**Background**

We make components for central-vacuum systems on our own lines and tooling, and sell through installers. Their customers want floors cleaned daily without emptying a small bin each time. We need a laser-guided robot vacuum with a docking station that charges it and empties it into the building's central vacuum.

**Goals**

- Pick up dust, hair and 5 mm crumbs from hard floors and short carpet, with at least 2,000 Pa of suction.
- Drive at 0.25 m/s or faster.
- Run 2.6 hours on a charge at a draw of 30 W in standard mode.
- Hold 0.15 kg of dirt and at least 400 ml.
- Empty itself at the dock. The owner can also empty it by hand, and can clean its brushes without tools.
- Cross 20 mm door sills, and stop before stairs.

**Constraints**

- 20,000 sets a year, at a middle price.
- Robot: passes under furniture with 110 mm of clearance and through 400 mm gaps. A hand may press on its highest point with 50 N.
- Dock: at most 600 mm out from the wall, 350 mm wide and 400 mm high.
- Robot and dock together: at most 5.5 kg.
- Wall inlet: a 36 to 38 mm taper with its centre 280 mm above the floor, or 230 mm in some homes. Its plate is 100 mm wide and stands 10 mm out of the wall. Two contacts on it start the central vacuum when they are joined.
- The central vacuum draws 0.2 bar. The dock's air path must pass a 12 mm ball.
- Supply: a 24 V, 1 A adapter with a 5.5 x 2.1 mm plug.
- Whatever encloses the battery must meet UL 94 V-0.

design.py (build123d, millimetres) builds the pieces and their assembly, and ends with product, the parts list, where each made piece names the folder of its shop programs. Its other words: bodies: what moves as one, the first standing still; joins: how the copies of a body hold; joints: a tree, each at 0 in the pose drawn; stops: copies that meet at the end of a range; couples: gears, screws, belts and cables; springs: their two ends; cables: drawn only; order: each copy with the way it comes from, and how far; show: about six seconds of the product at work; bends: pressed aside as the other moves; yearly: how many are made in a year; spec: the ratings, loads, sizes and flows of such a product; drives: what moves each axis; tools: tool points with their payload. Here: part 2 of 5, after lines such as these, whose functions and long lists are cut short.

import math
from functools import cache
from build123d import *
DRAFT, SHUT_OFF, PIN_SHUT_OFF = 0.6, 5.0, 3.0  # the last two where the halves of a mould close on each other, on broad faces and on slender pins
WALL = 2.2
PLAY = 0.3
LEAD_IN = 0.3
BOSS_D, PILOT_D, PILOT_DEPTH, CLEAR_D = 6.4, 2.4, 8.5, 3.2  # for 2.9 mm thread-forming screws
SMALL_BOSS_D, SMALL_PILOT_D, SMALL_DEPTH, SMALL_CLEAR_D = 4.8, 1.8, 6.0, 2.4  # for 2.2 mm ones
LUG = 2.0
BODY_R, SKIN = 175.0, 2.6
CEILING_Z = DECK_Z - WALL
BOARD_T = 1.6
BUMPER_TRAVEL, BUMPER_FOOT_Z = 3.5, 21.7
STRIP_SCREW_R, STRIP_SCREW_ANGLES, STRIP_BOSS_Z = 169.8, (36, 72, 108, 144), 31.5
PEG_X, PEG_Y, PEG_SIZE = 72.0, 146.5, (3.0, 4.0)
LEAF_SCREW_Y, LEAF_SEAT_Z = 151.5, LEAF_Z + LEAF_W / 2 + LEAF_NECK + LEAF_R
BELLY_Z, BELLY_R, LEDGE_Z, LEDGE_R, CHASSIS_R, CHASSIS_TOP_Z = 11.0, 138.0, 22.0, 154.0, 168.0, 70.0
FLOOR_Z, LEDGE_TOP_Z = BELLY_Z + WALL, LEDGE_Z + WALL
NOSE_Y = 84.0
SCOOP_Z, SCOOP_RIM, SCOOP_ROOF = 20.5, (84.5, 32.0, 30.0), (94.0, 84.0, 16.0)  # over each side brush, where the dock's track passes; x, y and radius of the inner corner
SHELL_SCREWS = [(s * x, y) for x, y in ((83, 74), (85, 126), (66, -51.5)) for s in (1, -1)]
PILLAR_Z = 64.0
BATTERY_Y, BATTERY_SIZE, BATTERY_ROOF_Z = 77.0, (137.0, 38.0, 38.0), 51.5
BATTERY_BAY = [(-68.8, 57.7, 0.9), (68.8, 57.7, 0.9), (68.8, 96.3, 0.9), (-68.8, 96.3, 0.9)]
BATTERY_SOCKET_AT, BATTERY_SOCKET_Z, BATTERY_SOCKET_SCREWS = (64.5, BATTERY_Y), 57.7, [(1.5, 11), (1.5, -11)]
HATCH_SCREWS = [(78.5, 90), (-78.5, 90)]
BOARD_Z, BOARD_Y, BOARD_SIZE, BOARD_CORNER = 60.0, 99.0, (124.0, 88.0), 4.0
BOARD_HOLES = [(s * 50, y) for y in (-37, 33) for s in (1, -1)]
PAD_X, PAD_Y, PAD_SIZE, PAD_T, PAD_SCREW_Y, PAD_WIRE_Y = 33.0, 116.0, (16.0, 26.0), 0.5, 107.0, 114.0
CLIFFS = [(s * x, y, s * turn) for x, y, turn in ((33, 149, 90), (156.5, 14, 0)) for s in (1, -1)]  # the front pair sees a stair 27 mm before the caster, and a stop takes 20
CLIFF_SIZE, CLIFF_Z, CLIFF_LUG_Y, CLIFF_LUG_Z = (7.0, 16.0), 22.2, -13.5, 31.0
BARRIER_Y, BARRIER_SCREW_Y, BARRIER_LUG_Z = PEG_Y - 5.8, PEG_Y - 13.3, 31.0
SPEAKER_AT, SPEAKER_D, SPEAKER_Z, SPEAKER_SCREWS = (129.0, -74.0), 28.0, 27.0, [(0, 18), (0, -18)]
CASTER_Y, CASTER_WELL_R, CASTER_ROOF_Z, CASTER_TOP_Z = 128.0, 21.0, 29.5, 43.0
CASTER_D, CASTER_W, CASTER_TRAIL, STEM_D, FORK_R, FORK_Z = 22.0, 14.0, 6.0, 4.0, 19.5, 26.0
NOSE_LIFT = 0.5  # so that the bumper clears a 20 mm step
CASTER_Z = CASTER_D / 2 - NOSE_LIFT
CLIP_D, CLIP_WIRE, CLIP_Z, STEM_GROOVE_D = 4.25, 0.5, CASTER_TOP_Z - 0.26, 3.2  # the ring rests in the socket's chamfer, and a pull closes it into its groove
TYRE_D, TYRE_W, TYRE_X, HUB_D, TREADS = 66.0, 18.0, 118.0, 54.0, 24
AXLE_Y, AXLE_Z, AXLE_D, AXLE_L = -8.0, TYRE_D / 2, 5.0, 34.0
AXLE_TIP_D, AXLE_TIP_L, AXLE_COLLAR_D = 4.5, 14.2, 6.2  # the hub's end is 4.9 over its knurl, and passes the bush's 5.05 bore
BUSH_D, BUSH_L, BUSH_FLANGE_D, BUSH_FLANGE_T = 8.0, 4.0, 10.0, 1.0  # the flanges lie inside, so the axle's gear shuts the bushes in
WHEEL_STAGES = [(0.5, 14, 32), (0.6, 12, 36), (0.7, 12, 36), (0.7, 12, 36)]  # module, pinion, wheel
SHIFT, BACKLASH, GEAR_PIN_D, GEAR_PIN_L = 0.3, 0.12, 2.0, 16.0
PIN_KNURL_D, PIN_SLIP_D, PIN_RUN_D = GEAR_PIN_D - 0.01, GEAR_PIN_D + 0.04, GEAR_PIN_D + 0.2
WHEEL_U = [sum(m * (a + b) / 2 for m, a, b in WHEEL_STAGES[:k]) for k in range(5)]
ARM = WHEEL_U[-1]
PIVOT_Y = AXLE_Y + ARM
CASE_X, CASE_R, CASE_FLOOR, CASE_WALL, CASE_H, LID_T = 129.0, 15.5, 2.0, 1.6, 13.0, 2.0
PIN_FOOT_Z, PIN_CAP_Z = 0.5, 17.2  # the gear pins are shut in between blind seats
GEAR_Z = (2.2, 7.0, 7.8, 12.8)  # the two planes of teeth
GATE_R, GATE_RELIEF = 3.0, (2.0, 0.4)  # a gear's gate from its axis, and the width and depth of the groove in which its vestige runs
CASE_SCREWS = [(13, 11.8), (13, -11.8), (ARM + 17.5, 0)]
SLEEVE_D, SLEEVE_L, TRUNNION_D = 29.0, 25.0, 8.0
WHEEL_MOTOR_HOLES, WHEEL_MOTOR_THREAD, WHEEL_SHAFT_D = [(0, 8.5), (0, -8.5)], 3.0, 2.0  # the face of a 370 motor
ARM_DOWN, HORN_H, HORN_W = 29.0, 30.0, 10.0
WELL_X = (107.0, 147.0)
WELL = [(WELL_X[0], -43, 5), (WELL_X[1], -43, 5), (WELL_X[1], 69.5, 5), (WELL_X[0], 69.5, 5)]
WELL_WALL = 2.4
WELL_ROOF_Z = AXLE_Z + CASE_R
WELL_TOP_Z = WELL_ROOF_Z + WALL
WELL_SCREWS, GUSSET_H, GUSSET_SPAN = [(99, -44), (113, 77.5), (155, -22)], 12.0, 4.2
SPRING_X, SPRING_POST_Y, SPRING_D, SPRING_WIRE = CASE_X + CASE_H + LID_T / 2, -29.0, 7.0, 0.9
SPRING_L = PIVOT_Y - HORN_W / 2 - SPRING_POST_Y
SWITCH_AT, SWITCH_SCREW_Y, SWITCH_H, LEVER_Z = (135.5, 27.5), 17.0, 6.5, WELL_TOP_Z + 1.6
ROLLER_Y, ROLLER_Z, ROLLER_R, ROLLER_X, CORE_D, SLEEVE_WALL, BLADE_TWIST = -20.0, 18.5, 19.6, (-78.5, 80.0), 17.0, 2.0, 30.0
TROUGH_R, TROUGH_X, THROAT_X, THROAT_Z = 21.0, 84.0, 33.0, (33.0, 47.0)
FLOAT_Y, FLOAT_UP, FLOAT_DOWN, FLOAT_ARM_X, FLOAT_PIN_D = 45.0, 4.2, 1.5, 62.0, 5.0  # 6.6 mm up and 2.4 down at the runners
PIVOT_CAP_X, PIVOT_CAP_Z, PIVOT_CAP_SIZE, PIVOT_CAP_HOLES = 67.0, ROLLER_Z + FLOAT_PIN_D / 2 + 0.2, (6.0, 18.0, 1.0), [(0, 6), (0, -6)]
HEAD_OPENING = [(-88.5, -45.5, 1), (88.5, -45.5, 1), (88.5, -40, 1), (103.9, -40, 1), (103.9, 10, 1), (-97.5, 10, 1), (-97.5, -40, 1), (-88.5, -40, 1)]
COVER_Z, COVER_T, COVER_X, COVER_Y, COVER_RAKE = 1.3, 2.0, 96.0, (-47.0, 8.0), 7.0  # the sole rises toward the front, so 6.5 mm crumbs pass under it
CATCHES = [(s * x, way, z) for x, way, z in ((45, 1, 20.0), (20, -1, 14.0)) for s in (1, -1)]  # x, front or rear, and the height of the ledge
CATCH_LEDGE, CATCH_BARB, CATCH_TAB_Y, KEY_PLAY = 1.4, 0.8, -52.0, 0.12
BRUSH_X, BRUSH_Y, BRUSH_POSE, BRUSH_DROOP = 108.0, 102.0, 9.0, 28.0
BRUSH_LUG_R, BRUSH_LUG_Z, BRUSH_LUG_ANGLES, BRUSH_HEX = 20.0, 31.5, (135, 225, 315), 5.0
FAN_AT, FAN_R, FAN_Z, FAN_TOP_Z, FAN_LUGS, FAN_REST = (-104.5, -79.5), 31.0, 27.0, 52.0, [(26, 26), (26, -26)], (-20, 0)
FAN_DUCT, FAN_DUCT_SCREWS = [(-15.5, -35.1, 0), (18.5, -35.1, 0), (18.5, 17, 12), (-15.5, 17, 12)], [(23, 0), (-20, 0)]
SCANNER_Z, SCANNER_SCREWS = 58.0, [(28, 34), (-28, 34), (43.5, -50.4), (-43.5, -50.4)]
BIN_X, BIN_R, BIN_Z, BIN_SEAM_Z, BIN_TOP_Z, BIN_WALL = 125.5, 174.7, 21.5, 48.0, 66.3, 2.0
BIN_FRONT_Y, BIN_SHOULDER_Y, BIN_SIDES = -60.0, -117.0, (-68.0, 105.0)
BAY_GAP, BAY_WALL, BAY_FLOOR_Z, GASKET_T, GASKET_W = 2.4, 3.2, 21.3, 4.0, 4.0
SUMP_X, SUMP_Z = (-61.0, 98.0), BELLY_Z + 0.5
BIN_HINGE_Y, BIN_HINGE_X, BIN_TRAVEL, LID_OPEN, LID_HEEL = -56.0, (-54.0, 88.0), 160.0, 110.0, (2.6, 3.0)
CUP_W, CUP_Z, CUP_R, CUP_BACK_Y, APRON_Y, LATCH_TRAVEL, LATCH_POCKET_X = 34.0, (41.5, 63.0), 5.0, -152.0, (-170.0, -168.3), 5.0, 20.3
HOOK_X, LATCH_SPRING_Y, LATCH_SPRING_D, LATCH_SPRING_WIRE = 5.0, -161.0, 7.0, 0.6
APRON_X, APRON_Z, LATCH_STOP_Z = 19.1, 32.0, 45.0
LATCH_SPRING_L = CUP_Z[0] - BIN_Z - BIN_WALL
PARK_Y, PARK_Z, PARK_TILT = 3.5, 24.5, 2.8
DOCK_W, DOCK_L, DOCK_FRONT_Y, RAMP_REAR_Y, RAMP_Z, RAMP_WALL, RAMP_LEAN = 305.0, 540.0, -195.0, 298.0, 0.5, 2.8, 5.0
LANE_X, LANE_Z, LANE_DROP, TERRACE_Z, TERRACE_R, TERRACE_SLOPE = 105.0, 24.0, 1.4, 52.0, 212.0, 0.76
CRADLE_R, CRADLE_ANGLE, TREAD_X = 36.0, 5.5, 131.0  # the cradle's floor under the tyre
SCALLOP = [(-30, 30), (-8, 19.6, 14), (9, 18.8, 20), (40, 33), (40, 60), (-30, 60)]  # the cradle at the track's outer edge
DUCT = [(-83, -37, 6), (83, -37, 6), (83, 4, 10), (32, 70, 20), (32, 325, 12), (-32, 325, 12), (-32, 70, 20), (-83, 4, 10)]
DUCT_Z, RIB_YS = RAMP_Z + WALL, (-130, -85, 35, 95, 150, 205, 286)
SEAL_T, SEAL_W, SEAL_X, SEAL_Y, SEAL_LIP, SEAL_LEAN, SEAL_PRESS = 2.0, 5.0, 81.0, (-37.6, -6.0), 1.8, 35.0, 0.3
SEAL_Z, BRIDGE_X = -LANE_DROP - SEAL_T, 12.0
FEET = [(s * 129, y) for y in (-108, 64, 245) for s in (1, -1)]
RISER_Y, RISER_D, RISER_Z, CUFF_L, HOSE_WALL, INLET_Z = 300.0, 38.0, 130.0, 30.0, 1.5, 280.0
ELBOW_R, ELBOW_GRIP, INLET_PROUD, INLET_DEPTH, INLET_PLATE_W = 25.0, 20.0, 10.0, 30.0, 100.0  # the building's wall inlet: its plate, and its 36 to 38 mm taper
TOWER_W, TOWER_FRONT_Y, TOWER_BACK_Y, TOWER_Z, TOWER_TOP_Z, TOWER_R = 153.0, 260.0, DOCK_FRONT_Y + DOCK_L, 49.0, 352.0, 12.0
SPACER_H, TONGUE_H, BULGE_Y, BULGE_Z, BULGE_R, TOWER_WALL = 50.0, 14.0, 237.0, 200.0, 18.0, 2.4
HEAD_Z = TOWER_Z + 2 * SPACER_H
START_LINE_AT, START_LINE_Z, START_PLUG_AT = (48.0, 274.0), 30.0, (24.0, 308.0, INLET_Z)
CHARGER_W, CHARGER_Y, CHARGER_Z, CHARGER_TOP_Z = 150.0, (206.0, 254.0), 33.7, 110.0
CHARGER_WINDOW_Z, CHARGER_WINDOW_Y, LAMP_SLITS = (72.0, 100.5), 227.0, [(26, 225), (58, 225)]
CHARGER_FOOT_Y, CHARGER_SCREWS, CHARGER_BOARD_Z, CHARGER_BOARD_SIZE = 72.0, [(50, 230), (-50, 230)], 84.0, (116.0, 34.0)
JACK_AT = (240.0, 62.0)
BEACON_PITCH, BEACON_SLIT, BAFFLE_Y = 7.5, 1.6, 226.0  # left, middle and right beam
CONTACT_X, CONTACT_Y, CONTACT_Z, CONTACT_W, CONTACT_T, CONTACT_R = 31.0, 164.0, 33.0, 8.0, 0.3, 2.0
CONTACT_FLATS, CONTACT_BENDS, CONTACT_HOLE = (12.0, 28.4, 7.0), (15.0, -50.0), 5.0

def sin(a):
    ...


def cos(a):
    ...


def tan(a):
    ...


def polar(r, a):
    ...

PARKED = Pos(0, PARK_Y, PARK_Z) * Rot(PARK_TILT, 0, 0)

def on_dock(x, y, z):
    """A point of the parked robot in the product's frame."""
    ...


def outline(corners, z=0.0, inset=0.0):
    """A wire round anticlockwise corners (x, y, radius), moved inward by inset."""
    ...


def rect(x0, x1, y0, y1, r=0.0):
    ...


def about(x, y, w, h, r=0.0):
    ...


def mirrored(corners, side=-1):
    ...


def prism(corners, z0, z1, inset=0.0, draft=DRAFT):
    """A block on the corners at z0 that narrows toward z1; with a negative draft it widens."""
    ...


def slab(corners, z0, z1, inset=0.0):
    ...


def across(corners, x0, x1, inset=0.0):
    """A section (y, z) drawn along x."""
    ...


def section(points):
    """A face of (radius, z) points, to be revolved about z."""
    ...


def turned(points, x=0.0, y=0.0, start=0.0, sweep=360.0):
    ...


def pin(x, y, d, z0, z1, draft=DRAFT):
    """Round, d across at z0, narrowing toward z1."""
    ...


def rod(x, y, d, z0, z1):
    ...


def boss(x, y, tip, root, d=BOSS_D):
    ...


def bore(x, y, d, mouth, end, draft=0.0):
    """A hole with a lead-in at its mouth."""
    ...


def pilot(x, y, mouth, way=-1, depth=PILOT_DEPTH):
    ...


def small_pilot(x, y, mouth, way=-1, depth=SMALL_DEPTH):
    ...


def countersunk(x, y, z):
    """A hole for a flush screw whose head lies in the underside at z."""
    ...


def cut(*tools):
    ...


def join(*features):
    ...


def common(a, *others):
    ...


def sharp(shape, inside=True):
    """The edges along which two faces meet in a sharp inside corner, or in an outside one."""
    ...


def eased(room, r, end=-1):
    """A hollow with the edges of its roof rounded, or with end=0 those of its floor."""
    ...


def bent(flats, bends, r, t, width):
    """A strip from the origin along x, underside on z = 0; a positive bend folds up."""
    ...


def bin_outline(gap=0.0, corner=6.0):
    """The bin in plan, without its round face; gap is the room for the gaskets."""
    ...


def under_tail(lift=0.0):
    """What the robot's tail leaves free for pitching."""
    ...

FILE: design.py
def make_bin_latch():
    """Built lying: z points out of the bin's face, y up."""
    (z0, z1), (front, back), wall = CUP_Z, (-APRON_Y[0], -APRON_Y[1]), 2.0
    cup = [(-CUP_W / 2, z0, CUP_R + 1), (CUP_W / 2, z0, CUP_R + 1), (CUP_W / 2, z1, 3.5), (-CUP_W / 2, z1, 3.5)]
    hook = [(62, back), (62, back - 5), (BIN_TOP_Z, back - 5), (BIN_TOP_Z + 4, back - 1), (BIN_TOP_Z + 4, back)]
    slit = [(APRON_X - 1.9, APRON_Z + 2.5), (APRON_X - 1.1, APRON_Z + 2.5), (APRON_X - 1.1, LATCH_STOP_Z - 5), (APRON_X - 0.4, LATCH_STOP_Z), (APRON_X + 2, LATCH_STOP_Z), (APRON_X + 2, LATCH_STOP_Z + 1), (APRON_X - 1.9, LATCH_STOP_Z + 1)]
    with BuildPart() as latch:
        join(prism(cup, back, BIN_R - 0.2), prism(cup, back, -CUP_BACK_Y))
        add(slab(rect(-APRON_X, APRON_X, APRON_Z, BIN_TOP_Z - BIN_WALL - PLAY, 1), back, front))
        # A springy barb at each edge snaps under the pocket's ledge
        join(*(slab(mirrored([(APRON_X - 0.5, LATCH_STOP_Z - 5), (APRON_X, LATCH_STOP_Z - 5), (APRON_X + 1.1, LATCH_STOP_Z - 0.8), (APRON_X + 1.1, LATCH_STOP_Z), (APRON_X - 0.5, LATCH_STOP_Z)], s), back, front) for s in (1, -1)))
        cut(*(slab(mirrored(slit, s), back, front) for s in (1, -1)))
        join(*(common(across(hook, x - 2, x + 2), prism(about(x, 65, 2.8, 20), back, back - 6)) for x in (HOOK_X, -HOOK_X)))
        cut(eased(prism(cup, BIN_R + 1, -CUP_BACK_Y + wall, wall), wall / 2, 0), prism(cup, BIN_R + 0.3, BIN_R - 1.7, 0.4, 42))
    return latch.part


# Dock


def park_z(y):
    """The height at y of the plane that the parked robot's floor lies in."""
    return PARK_Z + (y - PARK_Y) * tan(PARK_TILT)


def track_profile():
    """The wheel tracks from the side: the climb, a hump, and the cradle that parks the wheel."""
    _, y, z = on_dock(0, AXLE_Y, AXLE_Z)
    low = z - TYRE_D / 2 + CRADLE_R - CRADLE_R / cos(CRADLE_ANGLE)
    return [(-235, -20), (320, -20), (320, 31), (y + 18, low + 18 * tan(CRADLE_ANGLE), 20), (y, low, CRADLE_R), (y - 24, low + 24 * tan(CRADLE_ANGLE), 8), (-40, 20.3, 6), (-130, 20, 300), (-176, 13.5, 50), (-222, -12)]


def lane_profile():
    """All that lies above the sunken middle."""
    return [(-240, 2), (-158, 4, 100), (-95, 9.5, 200), (-48, park_z(-48) - LANE_DROP, 20), (PARK_Y + (LANE_Z + LANE_DROP - PARK_Z) / tan(PARK_TILT), LANE_Z, 100), (330, LANE_Z), (330, 80), (-240, 80)]


SEAL_ROOT = rect(-SEAL_X, SEAL_X, *SEAL_Y, 8)


def sole_z(y):
    """The height at y of the underside of the roller's cover."""
    return COVER_Z + (y - COVER_Y[0]) * tan(COVER_RAKE)


def over_sole(lift=0.0):
    return across([(-70, sole_z(-70) + lift), (30, sole_z(30) + lift), (30, 40), (-70, 40)], -130, 130)


def seal_funnel(grow=0.0):
    """The room inside the seal's lip."""
    return prism(SEAL_ROOT, -LANE_DROP, BELLY_Z, -grow, -SEAL_LEAN)


def make_mouth_seal():
    """A rubber frame, sunk in the lane, with a lip that leans outward up to the robot's raked sole. The floating head rests on the lip,
    and the outside air presses the lip against the sole; the caster folds it flat in passing."""
    with BuildPart() as seal:
        add(seal_funnel(SEAL_LIP))
        cut(seal_funnel(), over_sole(SEAL_PRESS))
        add(slab(SEAL_ROOT, SEAL_Z, -LANE_DROP, -SEAL_LIP))
        cut(slab(SEAL_ROOT, SEAL_Z - 1, 0, SEAL_W))
    return seal.part


def tower_outline():
    w = TOWER_W / 2
    narrow = w - (TOWER_BACK_Y - TOWER_FRONT_Y) * tan(DRAFT)
    return [(-narrow, TOWER_FRONT_Y, TOWER_R), (narrow, TOWER_FRONT_Y, TOWER_R), (w, TOWER_BACK_Y, 4), (-w, TOWER_BACK_Y, 4)]


def tongue(z, root):
    """The ring that enters the next section of the tower."""
    return prism(tower_outline(), z + TONGUE_H, root, TOWER_WALL + PLAY, -DRAFT)


@cache
def ramp_body(t=0.0):
    """The ramp as a solid, t under its outer faces."""
    w, spread = DOCK_W / 2, 20 * tan(RAMP_LEAN)
    with BuildPart() as tracks:
        add(across(track_profile(), -w - 5, w + 5, t))
        add(prism(rect(-w - spread, w + spread, -300, 400), -20, 60, t, RAMP_LEAN), mode=Mode.INTERSECT)
        cut(*(common(across(SCALLOP, -w - 9, w + 9, -t), prism(rect(s * TREAD_X, s * (w + 20), -60, 60), 10, 70, -t, -RAMP_LEAN)) for s in (1, -1)))
        fillet([e for e in tracks.edges() if min(abs((e @ k).X) for k in (0, 0.5, 1)) > w - 10 and (e @ 0.5).Z > -12 and (e @ 0.5).Y < 300], t / 2 if t else 3)
        lane = common(across(lane_profile(), -w, w, -t), prism(rect(-LANE_X, LANE_X, -300, 400), -5, 60, -t + 0.5, -2))
        cut(lane if t else lane.fillet(RAMP_WALL / 2, [e for e in sharp(lane, inside=False) if abs((e @ 0.5).X) > LANE_X - 2 and (e @ 0.5).Z < LANE_Z + 1]))
        add(prism(rect(-w, w, DOCK_FRONT_Y, RAMP_REAR_Y, 5), 0, 60, t, RAMP_LEAN), mode=Mode.INTERSECT)
    with BuildPart() as terrace:
        add(prism(rect(-w, w, 40, RAMP_REAR_Y + 20), 0, TERRACE_Z - t, t, RAMP_LEAN))
        reach = TERRACE_R + t * math.hypot(1, TERRACE_SLOPE)
        cut(turned([(0, -1), (reach - (TERRACE_Z + 1) * TERRACE_SLOPE, -1), (reach + 8 * TERRACE_SLOPE, TERRACE_Z + 8), (0, TERRACE_Z + 8)], 0, PARK_Y, -90))
        add(prism(rect(-w - 20, w + 20, 0, RAMP_REAR_Y), 0, 60, t, RAMP_LEAN), mode=Mode.INTERSECT)
        fillet([e for e in terrace.edges() if (e @ 0.5).Z > 10], 7 - t)
    with BuildPart() as ramp:
        join(tracks.part, terrace.part)
        # Pocket for the charger, and the tower's foot
        pocket = prism(rect(-CHARGER_W / 2, CHARGER_W / 2, 150, CHARGER_Y[1], 0.6), LANE_Z - t, 60, -0.4 - t, -1)
        cut(pocket if t else eased(pocket, 0.6, 0), prism(tower_outline(), TOWER_Z - t, 60, -0.5 - t, -1))
        foot = prism(tower_outline(), TOWER_Z - t, 0, t, -DRAFT)
        add(eased(foot, t / 2) if t else foot)
    return ramp.part


def seal_groove(t=0.0):
    """The groove for the mouth's seal, grown by t."""
    return PARKED * (prism(SEAL_ROOT, SEAL_Z - t, 2, -SEAL_LIP - 0.2 - t, -4) - prism(SEAL_ROOT, SEAL_Z - t - 1, 3, SEAL_W + 0.2 + t, 4))


def start_line_window():
    """A window from the charger's pocket to the room under the tower, shut off by the core."""
    return prism(about(START_LINE_AT[0], CHARGER_Y[1] + 2.6, 8.4, 5), START_LINE_Z + 3, 15, draft=-SHUT_OFF)


def ramp_hollow():
    """The room under the ramp, between its webs."""
    def roots(hollow, length):
        new = hollow.edges(Select.NEW)
        return [e for e in sharp(hollow.part, inside=False) if e in new and e.length > length and e.bounding_box().min.Z > DUCT_Z + 0.8]

    with BuildPart() as hollow:
        add(ramp_body(RAMP_WALL))
        fillet([e for e in sharp(hollow.part, inside=False) if (e @ 0.5).Z > TOWER_Z and (e @ 0.5).Y < CHARGER_Y[1] and e.length > 10], RAMP_WALL / 2)
        # The duct's walls and the posts for the feet, with round roots
        cut(prism(DUCT, DUCT_Z, 60, -1.8, -DRAFT) - prism(DUCT, 0, 61), *(boss(x, y, 3, 60, 10) - pin(x, y, 7, 0, 61) for x, y in FEET))
        fillet(roots(hollow, 5), WALL / 2)
        # Ribs, which clear the duct's cover; their roots are round but in the wedge between the third rib and the duct's slanted wall
        cut(*(prism(about(0, y, 400, 1.3), RAMP_Z + 0.5, 60, draft=-DRAFT) - [slab(DUCT, 0, 61, -0.5), slab(DUCT, 0, DUCT_Z, -3.6)] for y in RIB_YS))
        fillet([e for e in roots(hollow, 20) if not (0 < (e @ 0.5).Y < RIB_YS[2] and abs((e @ 0.5).X) < LANE_X)], RAMP_WALL / 4)
        cut(seal_groove(RAMP_WALL))
    return hollow.part


def make_ramp():
    rear, front = (on_dock(0, y, -LANE_DROP)[1] for y in SEAL_Y)
    with BuildPart() as ramp:
        add(ramp_body())
        cut(seal_groove())
        cut(ramp_hollow(), slab(rect(-200, 200, -300, 400), -1, RAMP_Z))
        # Mouth with a bridge for the caster, tongue for the tower, and hose riser
        cut(*(prism(rect(s * BRIDGE_X, s * (SEAL_X - SEAL_W - 2.5), rear + SEAL_W + 2.5, front - SEAL_W - 2.5, 2), 14, 30, draft=-1) for s in (1, -1)))
        well = prism([(x, y, max(r, 6.5)) for x, y, r in tower_outline()], TOWER_Z + TONGUE_H + 1, TOWER_Z, TOWER_WALL + PLAY + 1.8)
        add(tongue(TOWER_Z, TOWER_Z - 1) - eased(well, WALL / 2, 0))
        add(boss(0, RISER_Y, RISER_Z, TOWER_Z - 1, RISER_D - 0.8))
        fillet(ramp.edges(Select.NEW), WALL / 2)
        cut(boss(0, RISER_Y, RISER_Z + 1, TOWER_Z - 6, RISER_D - 2 * WALL - 0.8), rod(*START_LINE_AT, 9, TOWER_Z - RAMP_WALL - 1, TOWER_Z + 1), start_line_window())
    return ramp.part


def make_duct_cover():
    with BuildPart() as cover:
        add(slab(DUCT, RAMP_Z, DUCT_Z, -2.1))
        add(slab(DUCT, DUCT_Z, DUCT_Z + 1.5, PLAY))
        cut(slab(DUCT, DUCT_Z, DUCT_Z + 2, PLAY + 1.3))
    return cover.part


def make_tower_spacer():
    plan = tower_outline()
    with BuildPart() as spacer:
        add(prism(plan, 0, SPACER_H, -0.25))
        chamfer(spacer.edges().group_by(Axis.Z)[0] + spacer.edges().group_by(Axis.Z)[-1], 0.9)
        add(tongue(SPACER_H, SPACER_H - 1))
        cut(prism(plan, -1, SPACER_H - WALL, TOWER_WALL - 0.25), prism(plan, SPACER_H + TONGUE_H + 1, SPACER_H - 5, TOWER_WALL + PLAY + 1.9, -DRAFT))
    return spacer.part


@cache
def head_body(t=0.0):
    """The tower's head as a solid, t under its outer faces. Built lying: z from the wall toward the room, y up."""
    w, start = TOWER_W / 2, -1 if t else 0
    lean = start * tan(DRAFT)
    with BuildPart() as column:
        add(prism(rect(-w, w, HEAD_Z - 20, BULGE_Z + 40), start, TOWER_BACK_Y - TOWER_FRONT_Y - t, t + lean))
        fillet(column.edges().group_by(Axis.Z)[-1].filter_by(Axis.Y), TOWER_R - t)
    with BuildPart() as head:
        add(prism(rect(-w, w, BULGE_Z - 1, TOWER_TOP_Z + 0.5, BULGE_R + 2), start, TOWER_BACK_Y - BULGE_Y - t, t + lean))
        fillet(head.edges().group_by(Axis.Z)[-1], BULGE_R - t)
        add(column.part)
    return head.part


def make_tower_head():
    with BuildPart() as head:
        add(head_body())
        cut(head_body(TOWER_WALL), slab(rect(-100, 100, 100, HEAD_Z), -5, 200))
        # Two stubs behind the spacer's tongue; the wall inlet passes between them as the head is lowered
        join(*(across([(HEAD_Z, 0), (HEAD_Z + 16, 0), (HEAD_Z + 16, TOWER_WALL + 0.2), (HEAD_Z, TOWER_WALL)], s * (INLET_PLATE_W / 2 + 2), s * (TOWER_W / 2 - 1)) for s in (1, -1)))
        chamfer([e for e in head.faces().sort_by(Axis.Y)[0].outer_wire().edges() if (e @ 0.5).Z > 1], 0.8)
    return head.part


def charger_outline(rear=0.0):
    w, (front, back) = CHARGER_W / 2, CHARGER_Y
    return [(-w + 0.8, front, 15), (w - 0.8, front, 15), (w + rear * 0.8 / (back - front), back + rear), (-w - rear * 0.8 / (back - front), back + rear)]


@cache
def charger_body(t=0.0):
    start = CHARGER_Z - (1 if t else 0)
    with BuildPart() as body:
        add(prism(charger_outline(30), start, CHARGER_TOP_Z - t, t))
        fillet([e for e in body.edges().group_by(Axis.Z)[-1] if (e @ 0.5).Y < CHARGER_Y[1] + 20], 9 - t)
        add(prism(rect(-100, 100, 100, CHARGER_Y[1]), CHARGER_Z - 2, CHARGER_TOP_Z + 1, t), mode=Mode.INTERSECT)
    return body.part


def charger_band(margin):
    """The room in which the charger's window wraps round its front."""
    return Plane.XZ * prism(rect(-100, 100, *CHARGER_WINDOW_Z), -CHARGER_WINDOW_Y + margin, -150, margin, -1)


def make_charger_housing():
    with BuildPart() as housing:
        add(charger_body())
        cut(charger_body(SKIN))
        fillet(sharp(housing.part), SKIN / 2)
        cut(charger_band(0) - charger_body(1.4))
        # An opening for each of the three beacon lamps, and baffles between them
        openings = [rect(-BEACON_SLIT / 2, BEACON_SLIT / 2, 81, 95, 0.5), *(rect(s * (BEACON_PITCH / 2 + 0.9), s * 50, 81, 95, 1) for s in (1, -1))]
        cut(*(Plane.XZ * prism(opening, -CHARGER_Y[0] - 5, -200, draft=-1) for opening in openings))
        join(*(common(prism(rect(x - 0.55, x + 0.55, CHARGER_Y[0], BAFFLE_Y), CHARGER_BOARD_Z + BOARD_T + PLAY, CHARGER_TOP_Z, draft=-DRAFT), charger_body(SKIN - 0.6)) for x in (BEACON_PITCH / 2, -BEACON_PITCH / 2)))
        cut(*(slab(about(x, y, 1.2, 7), CHARGER_TOP_Z - 4, CHARGER_TOP_Z + 1) for x, y in LAMP_SLITS))
        # Bosses and the hole for the jack
        join(*(boss(x, y, CHARGER_BOARD_Z + BOARD_T, CHARGER_TOP_Z - 1, 5.8) for x, y in CHARGER_SCREWS))
        cut(*(pilot(x, y, CHARGER_BOARD_Z + BOARD_T, 1, 20) for x, y in CHARGER_SCREWS))
        cut(Plane.YZ * rod(*JACK_AT, 8.2, -100, -60))
    return housing.part


def make_charger_window():
    with BuildPart() as window:
        add(common(charger_body(), charger_band(0.15)))
        cut(charger_body(1.4))
    return window.part


def foot_body(t=0.0):
    w, rear, bend = CHARGER_W / 2, CHARGER_Y[1], 20 if t else 0
    level_y = PARK_Y + (CHARGER_Z + NOSE_LIFT - PARK_Z) / tan(PARK_TILT)
    side = [(CHARGER_FOOT_Y - 20, 15), (rear + 20, 15), (rear + 20, CHARGER_Z), (level_y, CHARGER_Z, bend), (CHARGER_FOOT_Y + 10, park_z(CHARGER_FOOT_Y + 10) - NOSE_LIFT, bend), (CHARGER_FOOT_Y - 20, 20)]
    return common(across(side, -100, 100, t), prism([(-w + 3, CHARGER_FOOT_Y, 20), (w - 3, CHARGER_FOOT_Y, 20), (w, rear, 4), (-w, rear, 4)], LANE_Z - (1 if t else 0), 40, t))


def start_line_notch():
    return prism(about(START_LINE_AT[0], CHARGER_Y[1] - 1, 9.4, 5), LANE_Z - 1, CHARGER_Z - WALL, draft=SHUT_OFF)


def make_charger_base():
    """The wedge that the caster climbs."""
    with BuildPart() as base:
        add(foot_body())
        cut(foot_body(WALL))
        fillet(sharp(base.part), WALL / 2)
        # The lip that enters the housing
        lip = [(x, y, *(r or [SKIN + 2])) for x, y, *r in charger_outline()]
        add(prism(lip, CHARGER_Z - 1, CHARGER_Z + 2, SKIN + PLAY) - prism(lip, CHARGER_Z + 3, CHARGER_Z - 2, SKIN + PLAY + 1.4))
        join(*(pin(x, y, 9.6, CHARGER_BOARD_Z, CHARGER_Z - 1, -DRAFT) for x, y in CHARGER_SCREWS),
             *(boss(s * CONTACT_X, CONTACT_Y - CONTACT_HOLE, LANE_Z + 0.5, CONTACT_Z - 2, SMALL_BOSS_D) for s in (1, -1)),
             *(slab(about(s * CONTACT_X, CONTACT_Y - 5, CONTACT_W + 2, 12), CONTACT_Z - 2, CONTACT_Z) for s in (1, -1)),
             *(common(prism(about(s * 9, 150, 1.3, 110), LANE_Z, 40, draft=-DRAFT), foot_body(1)) for s in (1, -1)))
        cut(*(boss(x, y, CHARGER_BOARD_Z - LUG, LANE_Z, 6.2) for x, y in CHARGER_SCREWS), *(rod(x, y, CLEAR_D, 70, 90) for x, y in CHARGER_SCREWS),
            *(small_pilot(s * CONTACT_X, CONTACT_Y - CONTACT_HOLE, CONTACT_Z, depth=7) for s in (1, -1)),
            *(rod(s * CONTACT_X, y, 5, LANE_Z, 40) for s in (1, -1) for y in (CONTACT_Y + 5, 230)), slab(about(START_LINE_AT[0] - 3, 243, 12, 10, 2), LANE_Z, 40), start_line_notch())
    return base.part


def make_dock_contact():
    with BuildPart() as contact:
        add(bent(CONTACT_FLATS, CONTACT_BENDS, CONTACT_R, CONTACT_T, CONTACT_W))
        cut(rod(CONTACT_HOLE, 0, SMALL_CLEAR_D, -1, 1))
    return contact.part




def saddles(side=1):
    """The seats of a wheel arm's two pivots."""
    return [Plane.YZ * rod(PIVOT_Y, AXLE_Z, d, side * (x - 4), side * (x + 4)) for x, d in zip(WELL_X, (SLEEVE_D + 0.45, TRUNNION_D + 0.4))]


def dish(lift=0.0, top=90.0):
    """All that lies above the chassis' underside."""
    return turned([(0, BELLY_Z + lift), (BELLY_R, BELLY_Z + lift), (LEDGE_R, LEDGE_Z + lift), (200, LEDGE_Z + lift), (200, top), (0, top)], start=-90)


def both_sides(points):
    return [(s * x, y) for s in (1, -1) for x, y in points]


def board_screws():
    return [(x, BOARD_Y + y) for x, y in BOARD_HOLES]


def brush_screws():
    return both_sides([(BRUSH_X + BRUSH_LUG_R * cos(a), BRUSH_Y + BRUSH_LUG_R * sin(a)) for a in BRUSH_LUG_ANGLES])


def shifted(points, at):
    return [(x + at[0], y + at[1]) for x, y in points]


def battery_room(inset=0.0):
    return prism(BATTERY_BAY, BATTERY_ROOF_Z - inset, BELLY_Z - 2, inset, -DRAFT)


def caster_room(grow=0.0):
    return boss(0, CASTER_Y, CASTER_ROOF_Z + grow, BELLY_Z - 2, 2 * (CASTER_WELL_R + grow))

def scoop(side, t=0.0):
    """The hollow in the belly over a side brush, grown by t."""
    corner = lambda x, y, r: mirrored(rect(x, 220, y, 220, r), side)
    return Solid.make_loft([outline(corner(*SCOOP_RIM), 5, -t / 2), outline(corner(*SCOOP_RIM), BELLY_Z + t, -t / 2), outline(corner(*SCOOP_ROOF), SCOOP_Z + t, -t / 2)], ruled=True)


def throat_window(y0, y1):
    return Plane.XZ * prism(rect(-THROAT_X, THROAT_X, *THROAT_Z, 1), -y0, -y1, draft=-DRAFT)


def cliff_place(x, y, turn):
    return Pos(x, y) * Rot(0, 0, turn)


def cliff_windows():
    return [cliff_place(*cliff) * prism(about(0, 0, *CLIFF_SIZE, 0.5), 28, 5, -0.4) for cliff in CLIFFS]


def cliff_screws():
    return [(x - CLIFF_LUG_Y * sin(turn), y + CLIFF_LUG_Y * cos(turn)) for x, y, turn in CLIFFS]


def pivot_screws():
    return both_sides(shifted(PIVOT_CAP_HOLES, (PIVOT_CAP_X, FLOAT_Y)))


def bay_room():
    return prism([(x, y, *(r or [1])) for x, y, *r in bin_outline(BAY_GAP)], BAY_FLOOR_Z, CEILING_Z + 1, -0.05, -DRAFT)


def bay_under(inset=0.0):
    return prism(bin_outline(BAY_GAP), BAY_FLOOR_Z - WALL - inset, 5, inset, -DRAFT)


def pillar_cores(grow=0.0):
    """The hollows of the tall pillars, open below."""
    tall = [(p, BOARD_Z) for p in board_screws()[2:]] + [(p, SCANNER_Z) for p in SCANNER_SCREWS]
    return [boss(x, y, PILLAR_Z - LUG + grow, 5, 6.0 + 2 * grow) for x, y in SHELL_SCREWS] + [boss(*p, z - PILOT_DEPTH - 1.5 + grow, 5, 3.6 + 2 * grow) for p, z in tall]


def make_chassis():
    wall_y, above = BIN_FRONT_Y + BAY_GAP, dish(1)
    wells = [mirrored(WELL, s) for s in (1, -1)]
    notch = lambda corners, z: prism(corners, z, CEILING_Z + 1, draft=-1)
    with BuildPart() as chassis:
        # Dish with the wall round it, open toward the bumper; ledge under the shell's wall
        add(turned([(0, BELLY_Z), (BELLY_R, BELLY_Z), (LEDGE_R, LEDGE_Z), (CHASSIS_R, LEDGE_Z), (CHASSIS_R - 0.55, CHASSIS_TOP_Z), (CHASSIS_R - 2, CHASSIS_TOP_Z), (CHASSIS_R - 2.55, LEDGE_TOP_Z),
                    (LEDGE_R - 0.7, LEDGE_TOP_Z), (BELLY_R - 0.7, FLOOR_Z), (0, FLOOR_Z)], start=-90))
        add(turned([(CHASSIS_R - 1, LEDGE_Z), (BODY_R - SKIN - 0.4, LEDGE_Z), (BODY_R - SKIN - 0.4, LEDGE_TOP_Z), (CHASSIS_R - 1, LEDGE_TOP_Z)], start=184, sweep=172))
        fillet([e for e in sharp(chassis.part) if e.length > 100], 0.5)
        cut(notch(rect(-190, 190, NOSE_Y, 190), LEDGE_TOP_Z), notch(rect(-180, -140, -84, -30), FAN_Z + 1), *(Rot(0, 0, a) * slab(rect(STRIP_SCREW_R - 7.5, 180, -6.5, 6.5, 2), 15, 30) for a in STRIP_SCREW_ANGLES))
        # Roofs over the side brushes and over the raised tail
        join(*(common(room, dish(0.5), rod(0, 0, 2 * LEDGE_R, 0, 90)) for room in (scoop(1, WALL), scoop(-1, WALL), under_tail(WALL))))
        # Walls of the bin's bay, wheel wells, battery bay and caster well
        join(common(prism(bin_outline(BAY_GAP), BELLY_Z, CEILING_Z, -BAY_WALL), above, turned([(0, 0), (CHASSIS_R - 0.2, 0), (CHASSIS_R - 1.2, 90), (0, 90)], start=90)))
        join(*(common(prism(well, AXLE_Z, BELLY_Z, -WELL_WALL, -DRAFT), above) for well in wells),
             prism(BATTERY_BAY, BATTERY_ROOF_Z + WALL, BELLY_Z + 1, -WALL, -DRAFT),
             common(boss(0, CASTER_Y, CASTER_ROOF_Z + WALL, BELLY_Z, 2 * (CASTER_WELL_R + WALL)), above))
        fillet([e for e in sharp(chassis.part) if e.length > 40 and (e @ 0.5).Z < AXLE_Z], WALL / 2)
        # Rim ahead of the roller's head, on which its arms come to rest, and the saddles of their pivots
        rim_y = HEAD_OPENING[4][1]
        join(prism(rect(-WELL_X[0], WELL_X[0], rim_y - 1, rim_y + 1.5), ROLLER_Z - (FLOAT_Y - rim_y) * tan(FLOAT_DOWN), BELLY_Z + 1, draft=-DRAFT),
             *(prism(about(s * (PIVOT_CAP_X - 1.4), FLOAT_Y, 3, 12), PIVOT_CAP_Z, BELLY_Z + 1, draft=-DRAFT) for s in (1, -1)), *(boss(x, y, PIVOT_CAP_Z, BELLY_Z + 1, SMALL_BOSS_D) for x, y in pivot_screws()))
        # Pillars, bosses and seats
        posts = [boss(x, y, PILLAR_Z, BELLY_Z, 9.8) for x, y in SHELL_SCREWS]
        posts += [boss(x, y, BOARD_Z, BELLY_Z, 7) for x, y in board_screws()[2:]] + [boss(x, y, SCANNER_Z, BELLY_Z, 7) for x, y in SCANNER_SCREWS]
        posts += [prism(rect(x - 2, x + 2, wall_y + 2, y - 2), SCANNER_Z - 1, BELLY_Z, draft=-DRAFT) for x, y in SCANNER_SCREWS[2:]]
        low = [(p, AXLE_Z) for p in both_sides(WELL_SCREWS)] + [(p, BRUSH_LUG_Z) for p in brush_screws()] + [(p, FAN_Z - LUG) for p in shifted(FAN_LUGS, FAN_AT)]
        small = [(p, CLIFF_LUG_Z) for p in cliff_screws()] + [(p, BARRIER_LUG_Z) for p in both_sides([(PEG_X, BARRIER_SCREW_Y)])]
        small += [(p, SPEAKER_Z + 2) for p in shifted(SPEAKER_SCREWS, SPEAKER_AT)] + [((0, LEAF_SCREW_Y), LEAF_SEAT_Z)]
        posts += [boss(*p, z, BELLY_Z, 6) for p, z in low] + [boss(*p, z, BELLY_Z, SMALL_BOSS_D) for p, z in small]
        posts += [boss(x, y, BELLY_Z + PILOT_DEPTH + 1.5, BELLY_Z) for x, y in HATCH_SCREWS] + [boss(s * PAD_X, PAD_SCREW_Y, BELLY_Z + 8.5, BELLY_Z, SMALL_BOSS_D) for s in (1, -1)]
        posts += [cliff_place(*cliff) * prism(about(0, 0, *CLIFF_SIZE, 0.5), 27, BELLY_Z, -1.5, -DRAFT) for cliff in CLIFFS[:2]]
        posts += [boss(*SPEAKER_AT, SPEAKER_Z, BELLY_Z, SPEAKER_D - 2) - pin(*SPEAKER_AT, SPEAKER_D - 4.6, SPEAKER_Z + 1, BELLY_Z - 1), boss(*shifted([FAN_REST], FAN_AT)[0], FAN_Z - LUG, BELLY_Z, 7) - pin(*shifted([FAN_REST], FAN_AT)[0], 4, FAN_Z, BELLY_Z - 1)]
        join(*(common(post, above) for post in posts))
        join(*(boss(x, y, BOARD_Z, BATTERY_ROOF_Z + 1) for x, y in board_screws()[:2]), boss(0, CASTER_Y, CASTER_TOP_Z, CASTER_ROOF_Z + 1, 8.4),
             *(boss(x, y, BATTERY_SOCKET_Z, BATTERY_ROOF_Z + 1, SMALL_BOSS_D) for x, y in shifted(BATTERY_SOCKET_SCREWS, BATTERY_SOCKET_AT)))
        # The hollows of all these
        cut(eased(bay_room(), 0.8, 0), eased(bay_under(), WALL / 2))
        cut(slab(rect(SUMP_X[0] - 1, SUMP_X[1] + 1, -200, wall_y - 0.2), BELLY_Z, BAY_FLOOR_Z + 1))
        cut(*(prism(well, AXLE_Z + 1, 5) for well in wells), eased(battery_room(), 0.8), eased(caster_room(), WALL / 2), *pillar_cores())
        cut(scoop(1), scoop(-1), under_tail())
        join(*(slab(rect(x - 4, x + 4, BIN_FRONT_Y - 0.25, wall_y + 1), BAY_FLOOR_Z - 1, BAY_FLOOR_Z + 2.7) for x in (-55, 90)))
        # Saddles of the wheel arms and of the head's arms
        seat = FLOAT_PIN_D / 2 + 0.15
        cut(*saddles(1), *saddles(-1), *(across([(FLOAT_Y - seat, ROLLER_Z - seat, seat - 0.1), (FLOAT_Y + seat, ROLLER_Z - seat, seat - 0.1), (FLOAT_Y + seat + 0.1, 30), (FLOAT_Y - seat - 0.1, 30)], s * 60, s * 72) for s in (1, -1)))
        # Openings in the bay's wall: throat, fan duct and bin hinges
        cut(throat_window(wall_y + BAY_WALL + 0.5, wall_y - 1),
            notch(rect(FAN_AT[0] + FAN_DUCT[0][0] - 0.6, FAN_AT[0] + FAN_DUCT[1][0] + 0.6, BIN_SHOULDER_Y + 1, BIN_SHOULDER_Y + 6), FAN_TOP_Z - 2.5),
            *(notch(rect(x - 6.5, x + 6.5, wall_y - 1, wall_y + BAY_WALL + 1), BIN_SEAM_Z - 8) for x in BIN_HINGE_X))
        # Openings in the floor
        cut(prism(HEAD_OPENING, ROLLER_Z, 5), *(slab(rect(x - 7.5, x + 7.5, CATCH_TAB_Y - 1.4, ROLLER_Y, 1), 5, FLOOR_Z + 1) for x, way, _ in CATCHES if way < 0))
        cut(*cliff_windows(),
            *(slab(about(s * PEG_X, PEG_Y - BUMPER_TRAVEL / 2, PEG_SIZE[0] + 0.5, PEG_SIZE[1] + BUMPER_TRAVEL), 15, 26) for s in (1, -1)),
            *(rod(s * BRUSH_X, BRUSH_Y, 11, 5, 25) for s in (1, -1)), *(rod(s * PAD_X, PAD_WIRE_Y, 4, 5, 15) for s in (1, -1)), slab(about(*BATTERY_SOCKET_AT, 6.4, 14.4), 45, 60),
            *(rod(SPEAKER_AT[0] + x, SPEAKER_AT[1] + y, 3, 5, SPEAKER_Z) for x, y in ((0, 0), (0, 6), (0, -6), (6, 0), (-6, 0))), bore(0, CASTER_Y, STEM_D + PLAY, CASTER_ROOF_Z, CASTER_TOP_Z + 1), bore(0, CASTER_Y, STEM_D + PLAY, CASTER_TOP_Z - LEAD_IN, CASTER_TOP_Z - 2))
        # Screw holes
        cut(*(pilot(*p, z, depth=PILOT_DEPTH if math.hypot(*p) > BELLY_R or abs(p[1]) > 60 else z - FLOOR_Z) for p, z in low), *(small_pilot(*p, z, depth=7 if p[0] == 0 else SMALL_DEPTH) for p, z in small),
            *(pilot(x, y, BOARD_Z) for x, y in board_screws()[2:]), *(pilot(x, y, BOARD_Z, depth=9.5) for x, y in board_screws()[:2]), *(pilot(x, y, SCANNER_Z) for x, y in SCANNER_SCREWS),
            *(pilot(x, y, BELLY_Z, 1) for x, y in HATCH_SCREWS), *(small_pilot(s * PAD_X, PAD_SCREW_Y, BELLY_Z, 1, 7) for s in (1, -1)),
            *(small_pilot(x, y, BATTERY_SOCKET_Z, depth=5.5) for x, y in shifted(BATTERY_SOCKET_SCREWS, BATTERY_SOCKET_AT)),
            *(rod(x, y, CLEAR_D, 50, 70) for x, y in SHELL_SCREWS), *(small_pilot(x, y, PIVOT_CAP_Z, depth=PIVOT_CAP_Z - FLOOR_Z) for x, y in pivot_screws()))
    return chassis.part


def make_battery_hatch():
    with BuildPart() as hatch:
        add(slab(BATTERY_BAY, BELLY_Z - LUG, BELLY_Z, -2.5))
        join(*(slab(rect(math.copysign(65, x), x + math.copysign(4.5, x), y - 4.5, y + 4.5, 3), BELLY_Z - LUG, BELLY_Z) for x, y in HATCH_SCREWS))
        # Lip in the bay, and ribs under the pack
        add(slab(BATTERY_BAY, BELLY_Z, FLOOR_Z, 0) - slab(BATTERY_BAY, BELLY_Z - 1, FLOOR_Z + 1, 1.3))
        join(*(slab(about(x, BATTERY_Y, 1.2, 37), BELLY_Z, FLOOR_Z) for x in (-45, -15, 15, 45)))
        cut(*(countersunk(x, y, BELLY_Z - LUG) for x, y in HATCH_SCREWS))
    return hatch.part


def make_charging_pad():
    with BuildPart() as pad:
        with BuildSketch():
            RectangleRounded(*PAD_SIZE, 2)
            with Locations((0, PAD_SCREW_Y - PAD_Y)):
                Circle(SMALL_CLEAR_D / 2, mode=Mode.SUBTRACT)
        extrude(amount=PAD_T)
    return pad.part


def make_pivot_cap():
    """Keeps a pivot of the roller's head in its saddle."""
    with BuildPart() as cap:
        with BuildSketch():
            RectangleRounded(*PIVOT_CAP_SIZE[:2], 1.5)
            with Locations(*PIVOT_CAP_HOLES):
                Circle(SMALL_CLEAR_D / 2, mode=Mode.SUBTRACT)
        extrude(amount=PIVOT_CAP_SIZE[2])
    return cap.part




def teeth(module, count, z0, z1, shift, phase=0.0):
    """Involute teeth of 20 degrees; at phase 0 a tooth points along +x."""
    pitch, inv = module * count / 2, lambda a: math.tan(a) - a
    base, root, tip = pitch * cos(20), pitch - module * (1.25 - shift), pitch + module * (1 + shift)
    thick = module * (math.pi / 2 + 2 * shift * tan(20)) - BACKLASH / 2
    half = lambda r: math.degrees(thick / (2 * pitch) + inv(math.radians(20)) - inv(math.acos(min(base / r, 1))))
    start, edges = max(base, root), []
    for k in range(count):
        middle = 360 / count * (k + phase)
        at = lambda r, side: Vector(*polar(r, middle + side * half(r)), z0)
        for side in (-1, 1):
            edges.append(Edge.make_three_point_arc(at(start, side), at((start + tip) / 2, side), at(tip, side)))
            if start > root:
                edges.append(Edge.make_line(at(root, side), at(start, side)))
        edges += [Edge.make_line(at(tip, -1), at(tip, 1)), Edge.make_line(at(root, 1), Vector(*polar(root, middle + 360 / count - half(root)), z0))]
    return Solid.extrude(Face(Wire(edges)), (0, 0, z1 - z0))


def pinion_teeth(stage, z0, z1):
    return teeth(stage[0], stage[1], z0, z1, SHIFT)


def wheel_disc(stage, z0, z1, hub_r=3.2, shift=-SHIFT, phase=0.5):
    """A toothed wheel whose web is thinned from both faces."""
    module, _, count = stage
    rim, web = module * (count / 2 - 1.6) - 1.3, (z1 - z0 - 2.2) / 2
    disc = teeth(module, count, z0, z1, shift, phase)
    return disc - [turned([(hub_r, z - web), (rim, z - web), (rim, z + web), (hub_r, z + web)]) for z in (z0, z1)] if rim - hub_r > 1.2 else disc


def motor_pinion(stage, shaft):
    with BuildPart() as gear:
        add(pinion_teeth(stage, GEAR_Z[0], GEAR_Z[1] - 0.2))
        cut(bore(0, 0, shaft - 0.04, GEAR_Z[0], GEAR_Z[3]))
    return gear.part


def double_gear(driven, driving, wheel_low):
    """A wheel and the next stage's pinion in one, running on a pin."""
    a, b, c, d = GEAR_Z
    hub_r = driving[0] * (driving[1] / 2 + 1 + SHIFT) + 0.2
    with BuildPart() as gear:
        add(wheel_disc(driven, a, b, hub_r) if wheel_low else wheel_disc(driven, c, d, hub_r))
        add(pinion_teeth(driving, b, d) if wheel_low else pinion_teeth(driving, a, c))
        cut(bore(0, 0, PIN_RUN_D, a, d + 1))
    return gear.part


def make_wheel_pinion():
    return motor_pinion(WHEEL_STAGES[0], WHEEL_SHAFT_D)


def make_first_gear():
    return double_gear(*WHEEL_STAGES[0:2], True)


def make_second_gear():
    return double_gear(*WHEEL_STAGES[1:3], False)


def make_third_gear():
    return double_gear(*WHEEL_STAGES[2:4], True)


def make_axle_gear():
    with BuildPart() as gear:
        add(wheel_disc(WHEEL_STAGES[3], GEAR_Z[2], GEAR_Z[3], 5))
        cut(bore(0, 0, AXLE_D - 0.05, GEAR_Z[2], CASE_H))
    return gear.part


def gate_reliefs(places, z):
    """A ring groove round each gear pin, in the face at z, for the vestige of the gear's gate."""
    width, depth = GATE_RELIEF
    return [turned([(GATE_R - width / 2, z - depth), (GATE_R + width / 2, z - depth), (GATE_R + width / 2, z + depth), (GATE_R - width / 2, z + depth)], u) for u in places]


def arm_outline():
    return rect(-CASE_R, ARM + CASE_R, -CASE_R, CASE_R, CASE_R)


def make_gearbox_case():
    """The swing arm: z from the motor's face outward, x toward the axle."""
    with BuildPart() as case:
        add(prism(arm_outline(), CASE_H, 0))
        add(prism(rect(ARM + 10, CASE_SCREWS[2][0] + 2.6, -2.6, 2.6, 2.5), CASE_H, CASE_H - 7.5))
        cut(eased(prism(arm_outline(), CASE_H + 1, CASE_FLOOR, CASE_WALL), CASE_WALL / 2, 0))
        join(*(pin(u, v, SMALL_BOSS_D, CASE_H, 1, -DRAFT) for u, v in CASE_SCREWS[:2]), rod(ARM, 0, BUSH_D + 4, CASE_FLOOR - BUSH_L, 1))
        # Sleeve round the motor, which is the inner pivot, with two ribs as its shoulder
        add(boss(0, 0, -SLEEVE_L, 1, SLEEVE_D))
        add(prism(about(0, 0, 1.6, SLEEVE_D + 1.4), WELL_X[0] + PLAY - CASE_X, 0, draft=-DRAFT))
        cut(boss(0, 0, 0, -SLEEVE_L - 1, 24.55), rod(0, 0, 9, -1, 5), *(rod(u, v, CLEAR_D, -1, 5) for u, v in WHEEL_MOTOR_HOLES))
        cut(*(bore(u, 0, PIN_SLIP_D, CASE_FLOOR, PIN_FOOT_Z) for u in WHEEL_U[1:4]), *gate_reliefs(WHEEL_U[1:4:2], CASE_FLOOR), *(small_pilot(u, v, CASE_H) for u, v in CASE_SCREWS))
        cut(rod(ARM, 0, BUSH_FLANGE_D + 0.2, CASE_FLOOR - BUSH_FLANGE_T, CASE_FLOOR), bore(ARM, 0, BUSH_D - 0.06, CASE_FLOOR - BUSH_FLANGE_T, -5))
    return case.part


def pin_caps(places):
    """Blind seats in a lid for the far ends of the gear pins."""
    join(*(pin(u, 0, SMALL_BOSS_D, CASE_H + 1, PIN_CAP_Z) for u in places))
    cut(*(bore(u, 0, PIN_SLIP_D, CASE_H, PIN_FOOT_Z + GEAR_PIN_L + 0.1) for u in places))


def gearbox_cover(side):
    top, end = CASE_H + LID_T, WELL_X[1] - CASE_X
    with BuildPart() as cover:
        with BuildSketch(Plane.XY.offset(CASE_H)):
            add(Face(outline(arm_outline())))
            add(Face(outline(rect(ARM, CASE_SCREWS[2][0] + 2.6, -2.6, 2.6, 2.5))))
            # Horn with the spring's eye
            add(Face(outline(rect(-HORN_W / 2, HORN_W / 2, 0, -side * (HORN_H + HORN_W / 2), HORN_W / 2 - 0.5))))
            with Locations((1, -side * HORN_H)):
                Circle(1.5, mode=Mode.SUBTRACT)
        extrude(amount=LID_T)
        # Outer pivot with its shoulder, seat of the bush, and pin seats
        join(rod(0, 0, TRUNNION_D + 3, top, end - PLAY), rod(0, 0, TRUNNION_D, top, end + WELL_WALL + PLAY), rod(ARM, 0, BUSH_D + 4, top, CASE_H + BUSH_L))
        cut(pin(0, 0, 4.4, CASE_H - 1, end + 1), *(rod(u, v, SMALL_CLEAR_D, 10, 20) for u, v in CASE_SCREWS))
        cut(rod(ARM, 0, BUSH_FLANGE_D + 0.2, CASE_H, CASE_H + BUSH_FLANGE_T), bore(ARM, 0, BUSH_D - 0.08, CASE_H + BUSH_FLANGE_T, 20))
        pin_caps(WHEEL_U[1:4])
        cut(*gate_reliefs(WHEEL_U[2:3], CASE_H))
    return cover.part


def make_right_gearbox_cover():
    return gearbox_cover(1)


def make_left_gearbox_cover():
    return gearbox_cover(-1)


def axle_profile():
    """From the hub's end: the reduced seat, the inner journal, the collar between the bush and the gear, and the gear's seat with the outer journal."""
    tip, r, collar = AXLE_TIP_D / 2, AXLE_D / 2, AXLE_COLLAR_D / 2
    a, b = (AXLE_L - CASE_H - BUSH_L + z for z in (GEAR_Z[0], GEAR_Z[2]))
    return [(0, 0), (tip - 0.4, 0), (tip, 0.4), (tip, AXLE_TIP_L), (r, AXLE_TIP_L + 0.5), (r, a), (collar, a), (collar, b), (r, b), (r, AXLE_L - 0.4), (r - 0.4, AXLE_L), (0, AXLE_L)]


def make_axle():
    with BuildPart() as axle:
        revolve(section(axle_profile()), Axis.Z)
    return axle.part


def tyre_keys():
    """Lugs round the hub that carry the torque into the tyre."""
    return [Rot(0, 0, 60 * k) * slab(rect(HUB_D / 2 - 1, HUB_D / 2 + 0.8, -4, 4), -1, 1) for k in range(6)]


def make_wheel_hub():
    r, w = HUB_D / 2, TYRE_W / 2
    with BuildPart() as hub:
        revolve(section([(0, -w + 3), (4.9, -w + 3), (5, -1), (r - 2.1, -1), (r - 2, -w), (r - 0.1, -w), (r, -1), (r, 1), (r - 0.1, w), (r - 2, w), (r - 2.1, 1), (5, 1), (4.9, w - PLAY), (0, w - PLAY)]), Axis.Z)
        fillet(sharp(hub.part), LUG / 2)
        join(*(Rot(0, 0, 60 * k + 30) * prism(rect(4, r - 1, -0.7, 0.7), 0, s * (w - 3.5)) for k in range(6) for s in (1, -1)))
        fillet([e for e in sharp(hub.part) if e.length > w], LUG / 4)
        join(*tyre_keys())
        seat = AXLE_TIP_D / 2 - 0.045
        cut(turned([(0, -w), (seat + 0.09, -w), (seat, 0), (seat + 0.08, w - 1), (seat + 0.8, w), (0, w)]))
    return hub.part


def make_tyre():
    r, w, inner = TYRE_D / 2, TYRE_W / 2, 0.98 * HUB_D / 2  # stretched onto the hub
    with BuildPart() as tyre:
        revolve(section([(inner, -w), (r - 1.2, -w), (r, -w + 1.2), (r, w - 1.2), (r - 1.2, w), (inner, w)]), Axis.Z)
        cut(*tyre_keys())
        # Two staggered rows of tread grooves
        cut(*(Rot(0, 0, 360 / TREADS * (k + (s + 1) / 4)) * slab(rect(r - 2, r + 1, -1.2, 1.2), 0, s * (w + 1)) for k in range(TREADS) for s in (1, -1)))
    return tyre.part


def fender(t):
    return common(Plane.YZ * rod(AXLE_Y, AXLE_Z, TYRE_D + 3.2 + 2 * t, 90, 140), prism([WELL[0], (CASE_X - 0.3, WELL[0][1]), (CASE_X - 0.3, 60), (WELL_X[0], 60)], AXLE_Z + 10, 80, 10 * tan(DRAFT) - t * WELL_WALL / WALL))


def housing_room(grow=0.0):
    return [prism(WELL, AXLE_Z - 1, WELL_ROOF_Z + grow, -tan(DRAFT) - grow), fender(grow)]


def gusset(x, y, angle, reach):
    """A rib from the housing's wall at x, y out along a lug."""
    side = [(0, AXLE_Z + 1), (reach, AXLE_Z + 1), (reach, AXLE_Z + LUG + 0.5), (2, AXLE_Z + GUSSET_H), (0, AXLE_Z + GUSSET_H)]
    return Pos(x, y) * Rot(0, 0, angle) * common(prism(rect(-1, reach + 1, -0.75, 0.75), AXLE_Z, AXLE_Z + GUSSET_H + 1), Plane.XZ * slab(side, -1, 1))


@cache
def make_right_wheel_housing():
    horn_stop = PIVOT_Y - HORN_W / 2 / cos(ARM_DOWN) - (WELL_TOP_Z - AXLE_Z) * tan(ARM_DOWN)
    sx, hook_z, (rear, front, outer), half = SWITCH_AT[0], AXLE_Z + HORN_H, WELL_SCREWS, GUSSET_SPAN + 1
    nose = WELL[2][1]
    with BuildPart() as housing:
        add(prism(WELL, AXLE_Z, WELL_TOP_Z, -WELL_WALL))
        add(fender(WALL))
        fillet(sharp(housing.part).sort_by(SortBy.LENGTH)[-1], WALL / 2)
        # Three lugs with gussets; they carry the robot when the arm is on its upper stop
        lugs = [rect(rear[0] - 3.5, WELL_X[0] + 2.5, rear[1] - 3.5, rear[1] + half, 2), rect(front[0] - half, front[0] + half, nose - 3, front[1] + 3.5, 1), rect(WELL_X[1] - 2, outer[0] + 3.5, outer[1] - half, outer[1] + half, 1)]
        join(*(slab(lug, AXLE_Z, AXLE_Z + LUG) for lug in lugs), gusset(WELL_X[0], rear[1] + GUSSET_SPAN, 180, 9.5),
             *(gusset(front[0] + s * GUSSET_SPAN, nose - 1, 90, 11.4) for s in (1, -1)), *(gusset(WELL_X[1], outer[1] + s * GUSSET_SPAN, 0, 10.4) for s in (1, -1)))
        # Fin with a slot for the spring's hook, and the switch's boss
        join(prism(rect(SPRING_X - 1.1, SPRING_X + 1.1, SPRING_POST_Y - 12, SPRING_POST_Y - 0.04), hook_z + SPRING_D / 2, WELL_ROOF_Z + 1, draft=-DRAFT), boss(sx, SWITCH_SCREW_Y, WELL_TOP_Z + SWITCH_H - 1.5, WELL_ROOF_Z + 1, SMALL_BOSS_D))
        # The hollow has round corners, but for where the arm's shoulder turns
        well, arch = housing_room()
        cut(eased(well, WALL / 2))
        cut(arch.fillet(WALL / 2, [e for e in sharp(arch, inside=False) if (e @ 0.5).Z > WELL_TOP_Z]))
        cut(common(well, slab(about(WELL_X[0], PIVOT_Y, 6, 22), AXLE_Z, WELL_TOP_Z)))
        # Saddles, and the slot whose end stops the horn
        cut(*saddles())
        cut(slab(rect(SPRING_X - 1.6, SPRING_X + 1.6, horn_stop, PIVOT_Y + 9), 45, 60))
        cut(*(rod(x, y, CLEAR_D, AXLE_Z - 1, AXLE_Z + 3) for x, y in WELL_SCREWS), small_pilot(sx, SWITCH_SCREW_Y, WELL_TOP_Z + SWITCH_H - 1.5))
        cut(prism(about(SPRING_X, SPRING_POST_Y - 3.2, 6, SPRING_WIRE + PLAY), hook_z - SPRING_WIRE / 2, hook_z + SPRING_D, draft=-DRAFT))
    return housing.part


def make_left_wheel_housing():
    with BuildPart() as housing:
        add(make_right_wheel_housing())
        mirror(about=Plane.YZ, mode=Mode.REPLACE)
    return housing.part


def coil(d, wire, length):
    with BuildPart() as spring:
        with BuildSketch():
            Circle(d / 2)
            Circle(d / 2 - wire, mode=Mode.SUBTRACT)
        extrude(amount=length)
    return spring.part


def make_wheel_spring():
    return coil(SPRING_D, SPRING_WIRE, SPRING_L)


def make_latch_spring():
    return coil(LATCH_SPRING_D, LATCH_SPRING_WIRE, LATCH_SPRING_L)


# Caster


def make_caster_fork():
    cheek, toe = CASTER_W / 2 + PLAY, 4.5
    skid = [(-14, FORK_Z + 1), (-CASTER_TRAIL - 4.5, toe, 3), (0, toe, 3), (15.3, 18.5, 2), (15.5, FORK_Z + 1)]
    with BuildPart() as fork:
        # A disc with two cheeks, which run forward as skids and lift the wheel onto a step
        add(rod(0, 0, 2 * FORK_R, FORK_Z, FORK_Z + 2.5))
        join(*(common(prism(rect(s * cheek, s * (cheek + 3), -20, 20), FORK_Z + 1, 0), across(skid, -20, 20)) for s in (1, -1)))
        fillet([e for e in sharp(fork.part) if e.length > 10], 1.2)
        add(rod(0, 0, STEM_D + 4.4, FORK_Z - 2, CASTER_ROOF_Z))
        cut(bore(0, 0, STEM_D - 0.04, FORK_Z - 2, CASTER_ROOF_Z + 1), Plane.YZ * rod(-CASTER_TRAIL, CASTER_Z, 2.96, -12, 12))
    return fork.part


def make_caster_wheel():
    r, w = CASTER_D / 2, CASTER_W / 2
    with BuildPart() as wheel:
        with BuildSketch(Plane.XZ):
            with BuildLine():
                Polyline((r - 2.5, w), (r - 4.3, w), (r - 4.5, 1.2), (3.5, 1.2), (3.4, w), (1.6, w), (1.6, -w), (3.4, -w), (3.5, -1.2), (r - 4.5, -1.2), (r - 4.3, -w), (r - 2.5, -w))
                ThreePointArc((r - 2.5, -w), (r, 0), (r - 2.5, w))
            make_face()
        revolve(axis=Axis.Z)
    return wheel.part


STEM_GROOVE_Z = (CLIP_Z - CLIP_WIRE / 2 - 0.1, CLIP_Z + CLIP_WIRE / 2)


def make_caster_stem():
    r, foot, (a, b) = STEM_D / 2, FORK_Z - 2, STEM_GROOVE_Z
    with BuildPart() as stem:
        revolve(section([(0, foot - 1.4), (3.2, foot - 1.4), (3.2, foot), (r, foot), (r, a), (STEM_GROOVE_D / 2, a), (STEM_GROOVE_D / 2, b), (r, b), (r, b + 1.6), (r - 0.4, b + 2), (0, b + 2)]), Axis.Z)
    return stem.part


# Roller


FLOAT = Pos(0, FLOAT_Y, ROLLER_Z)
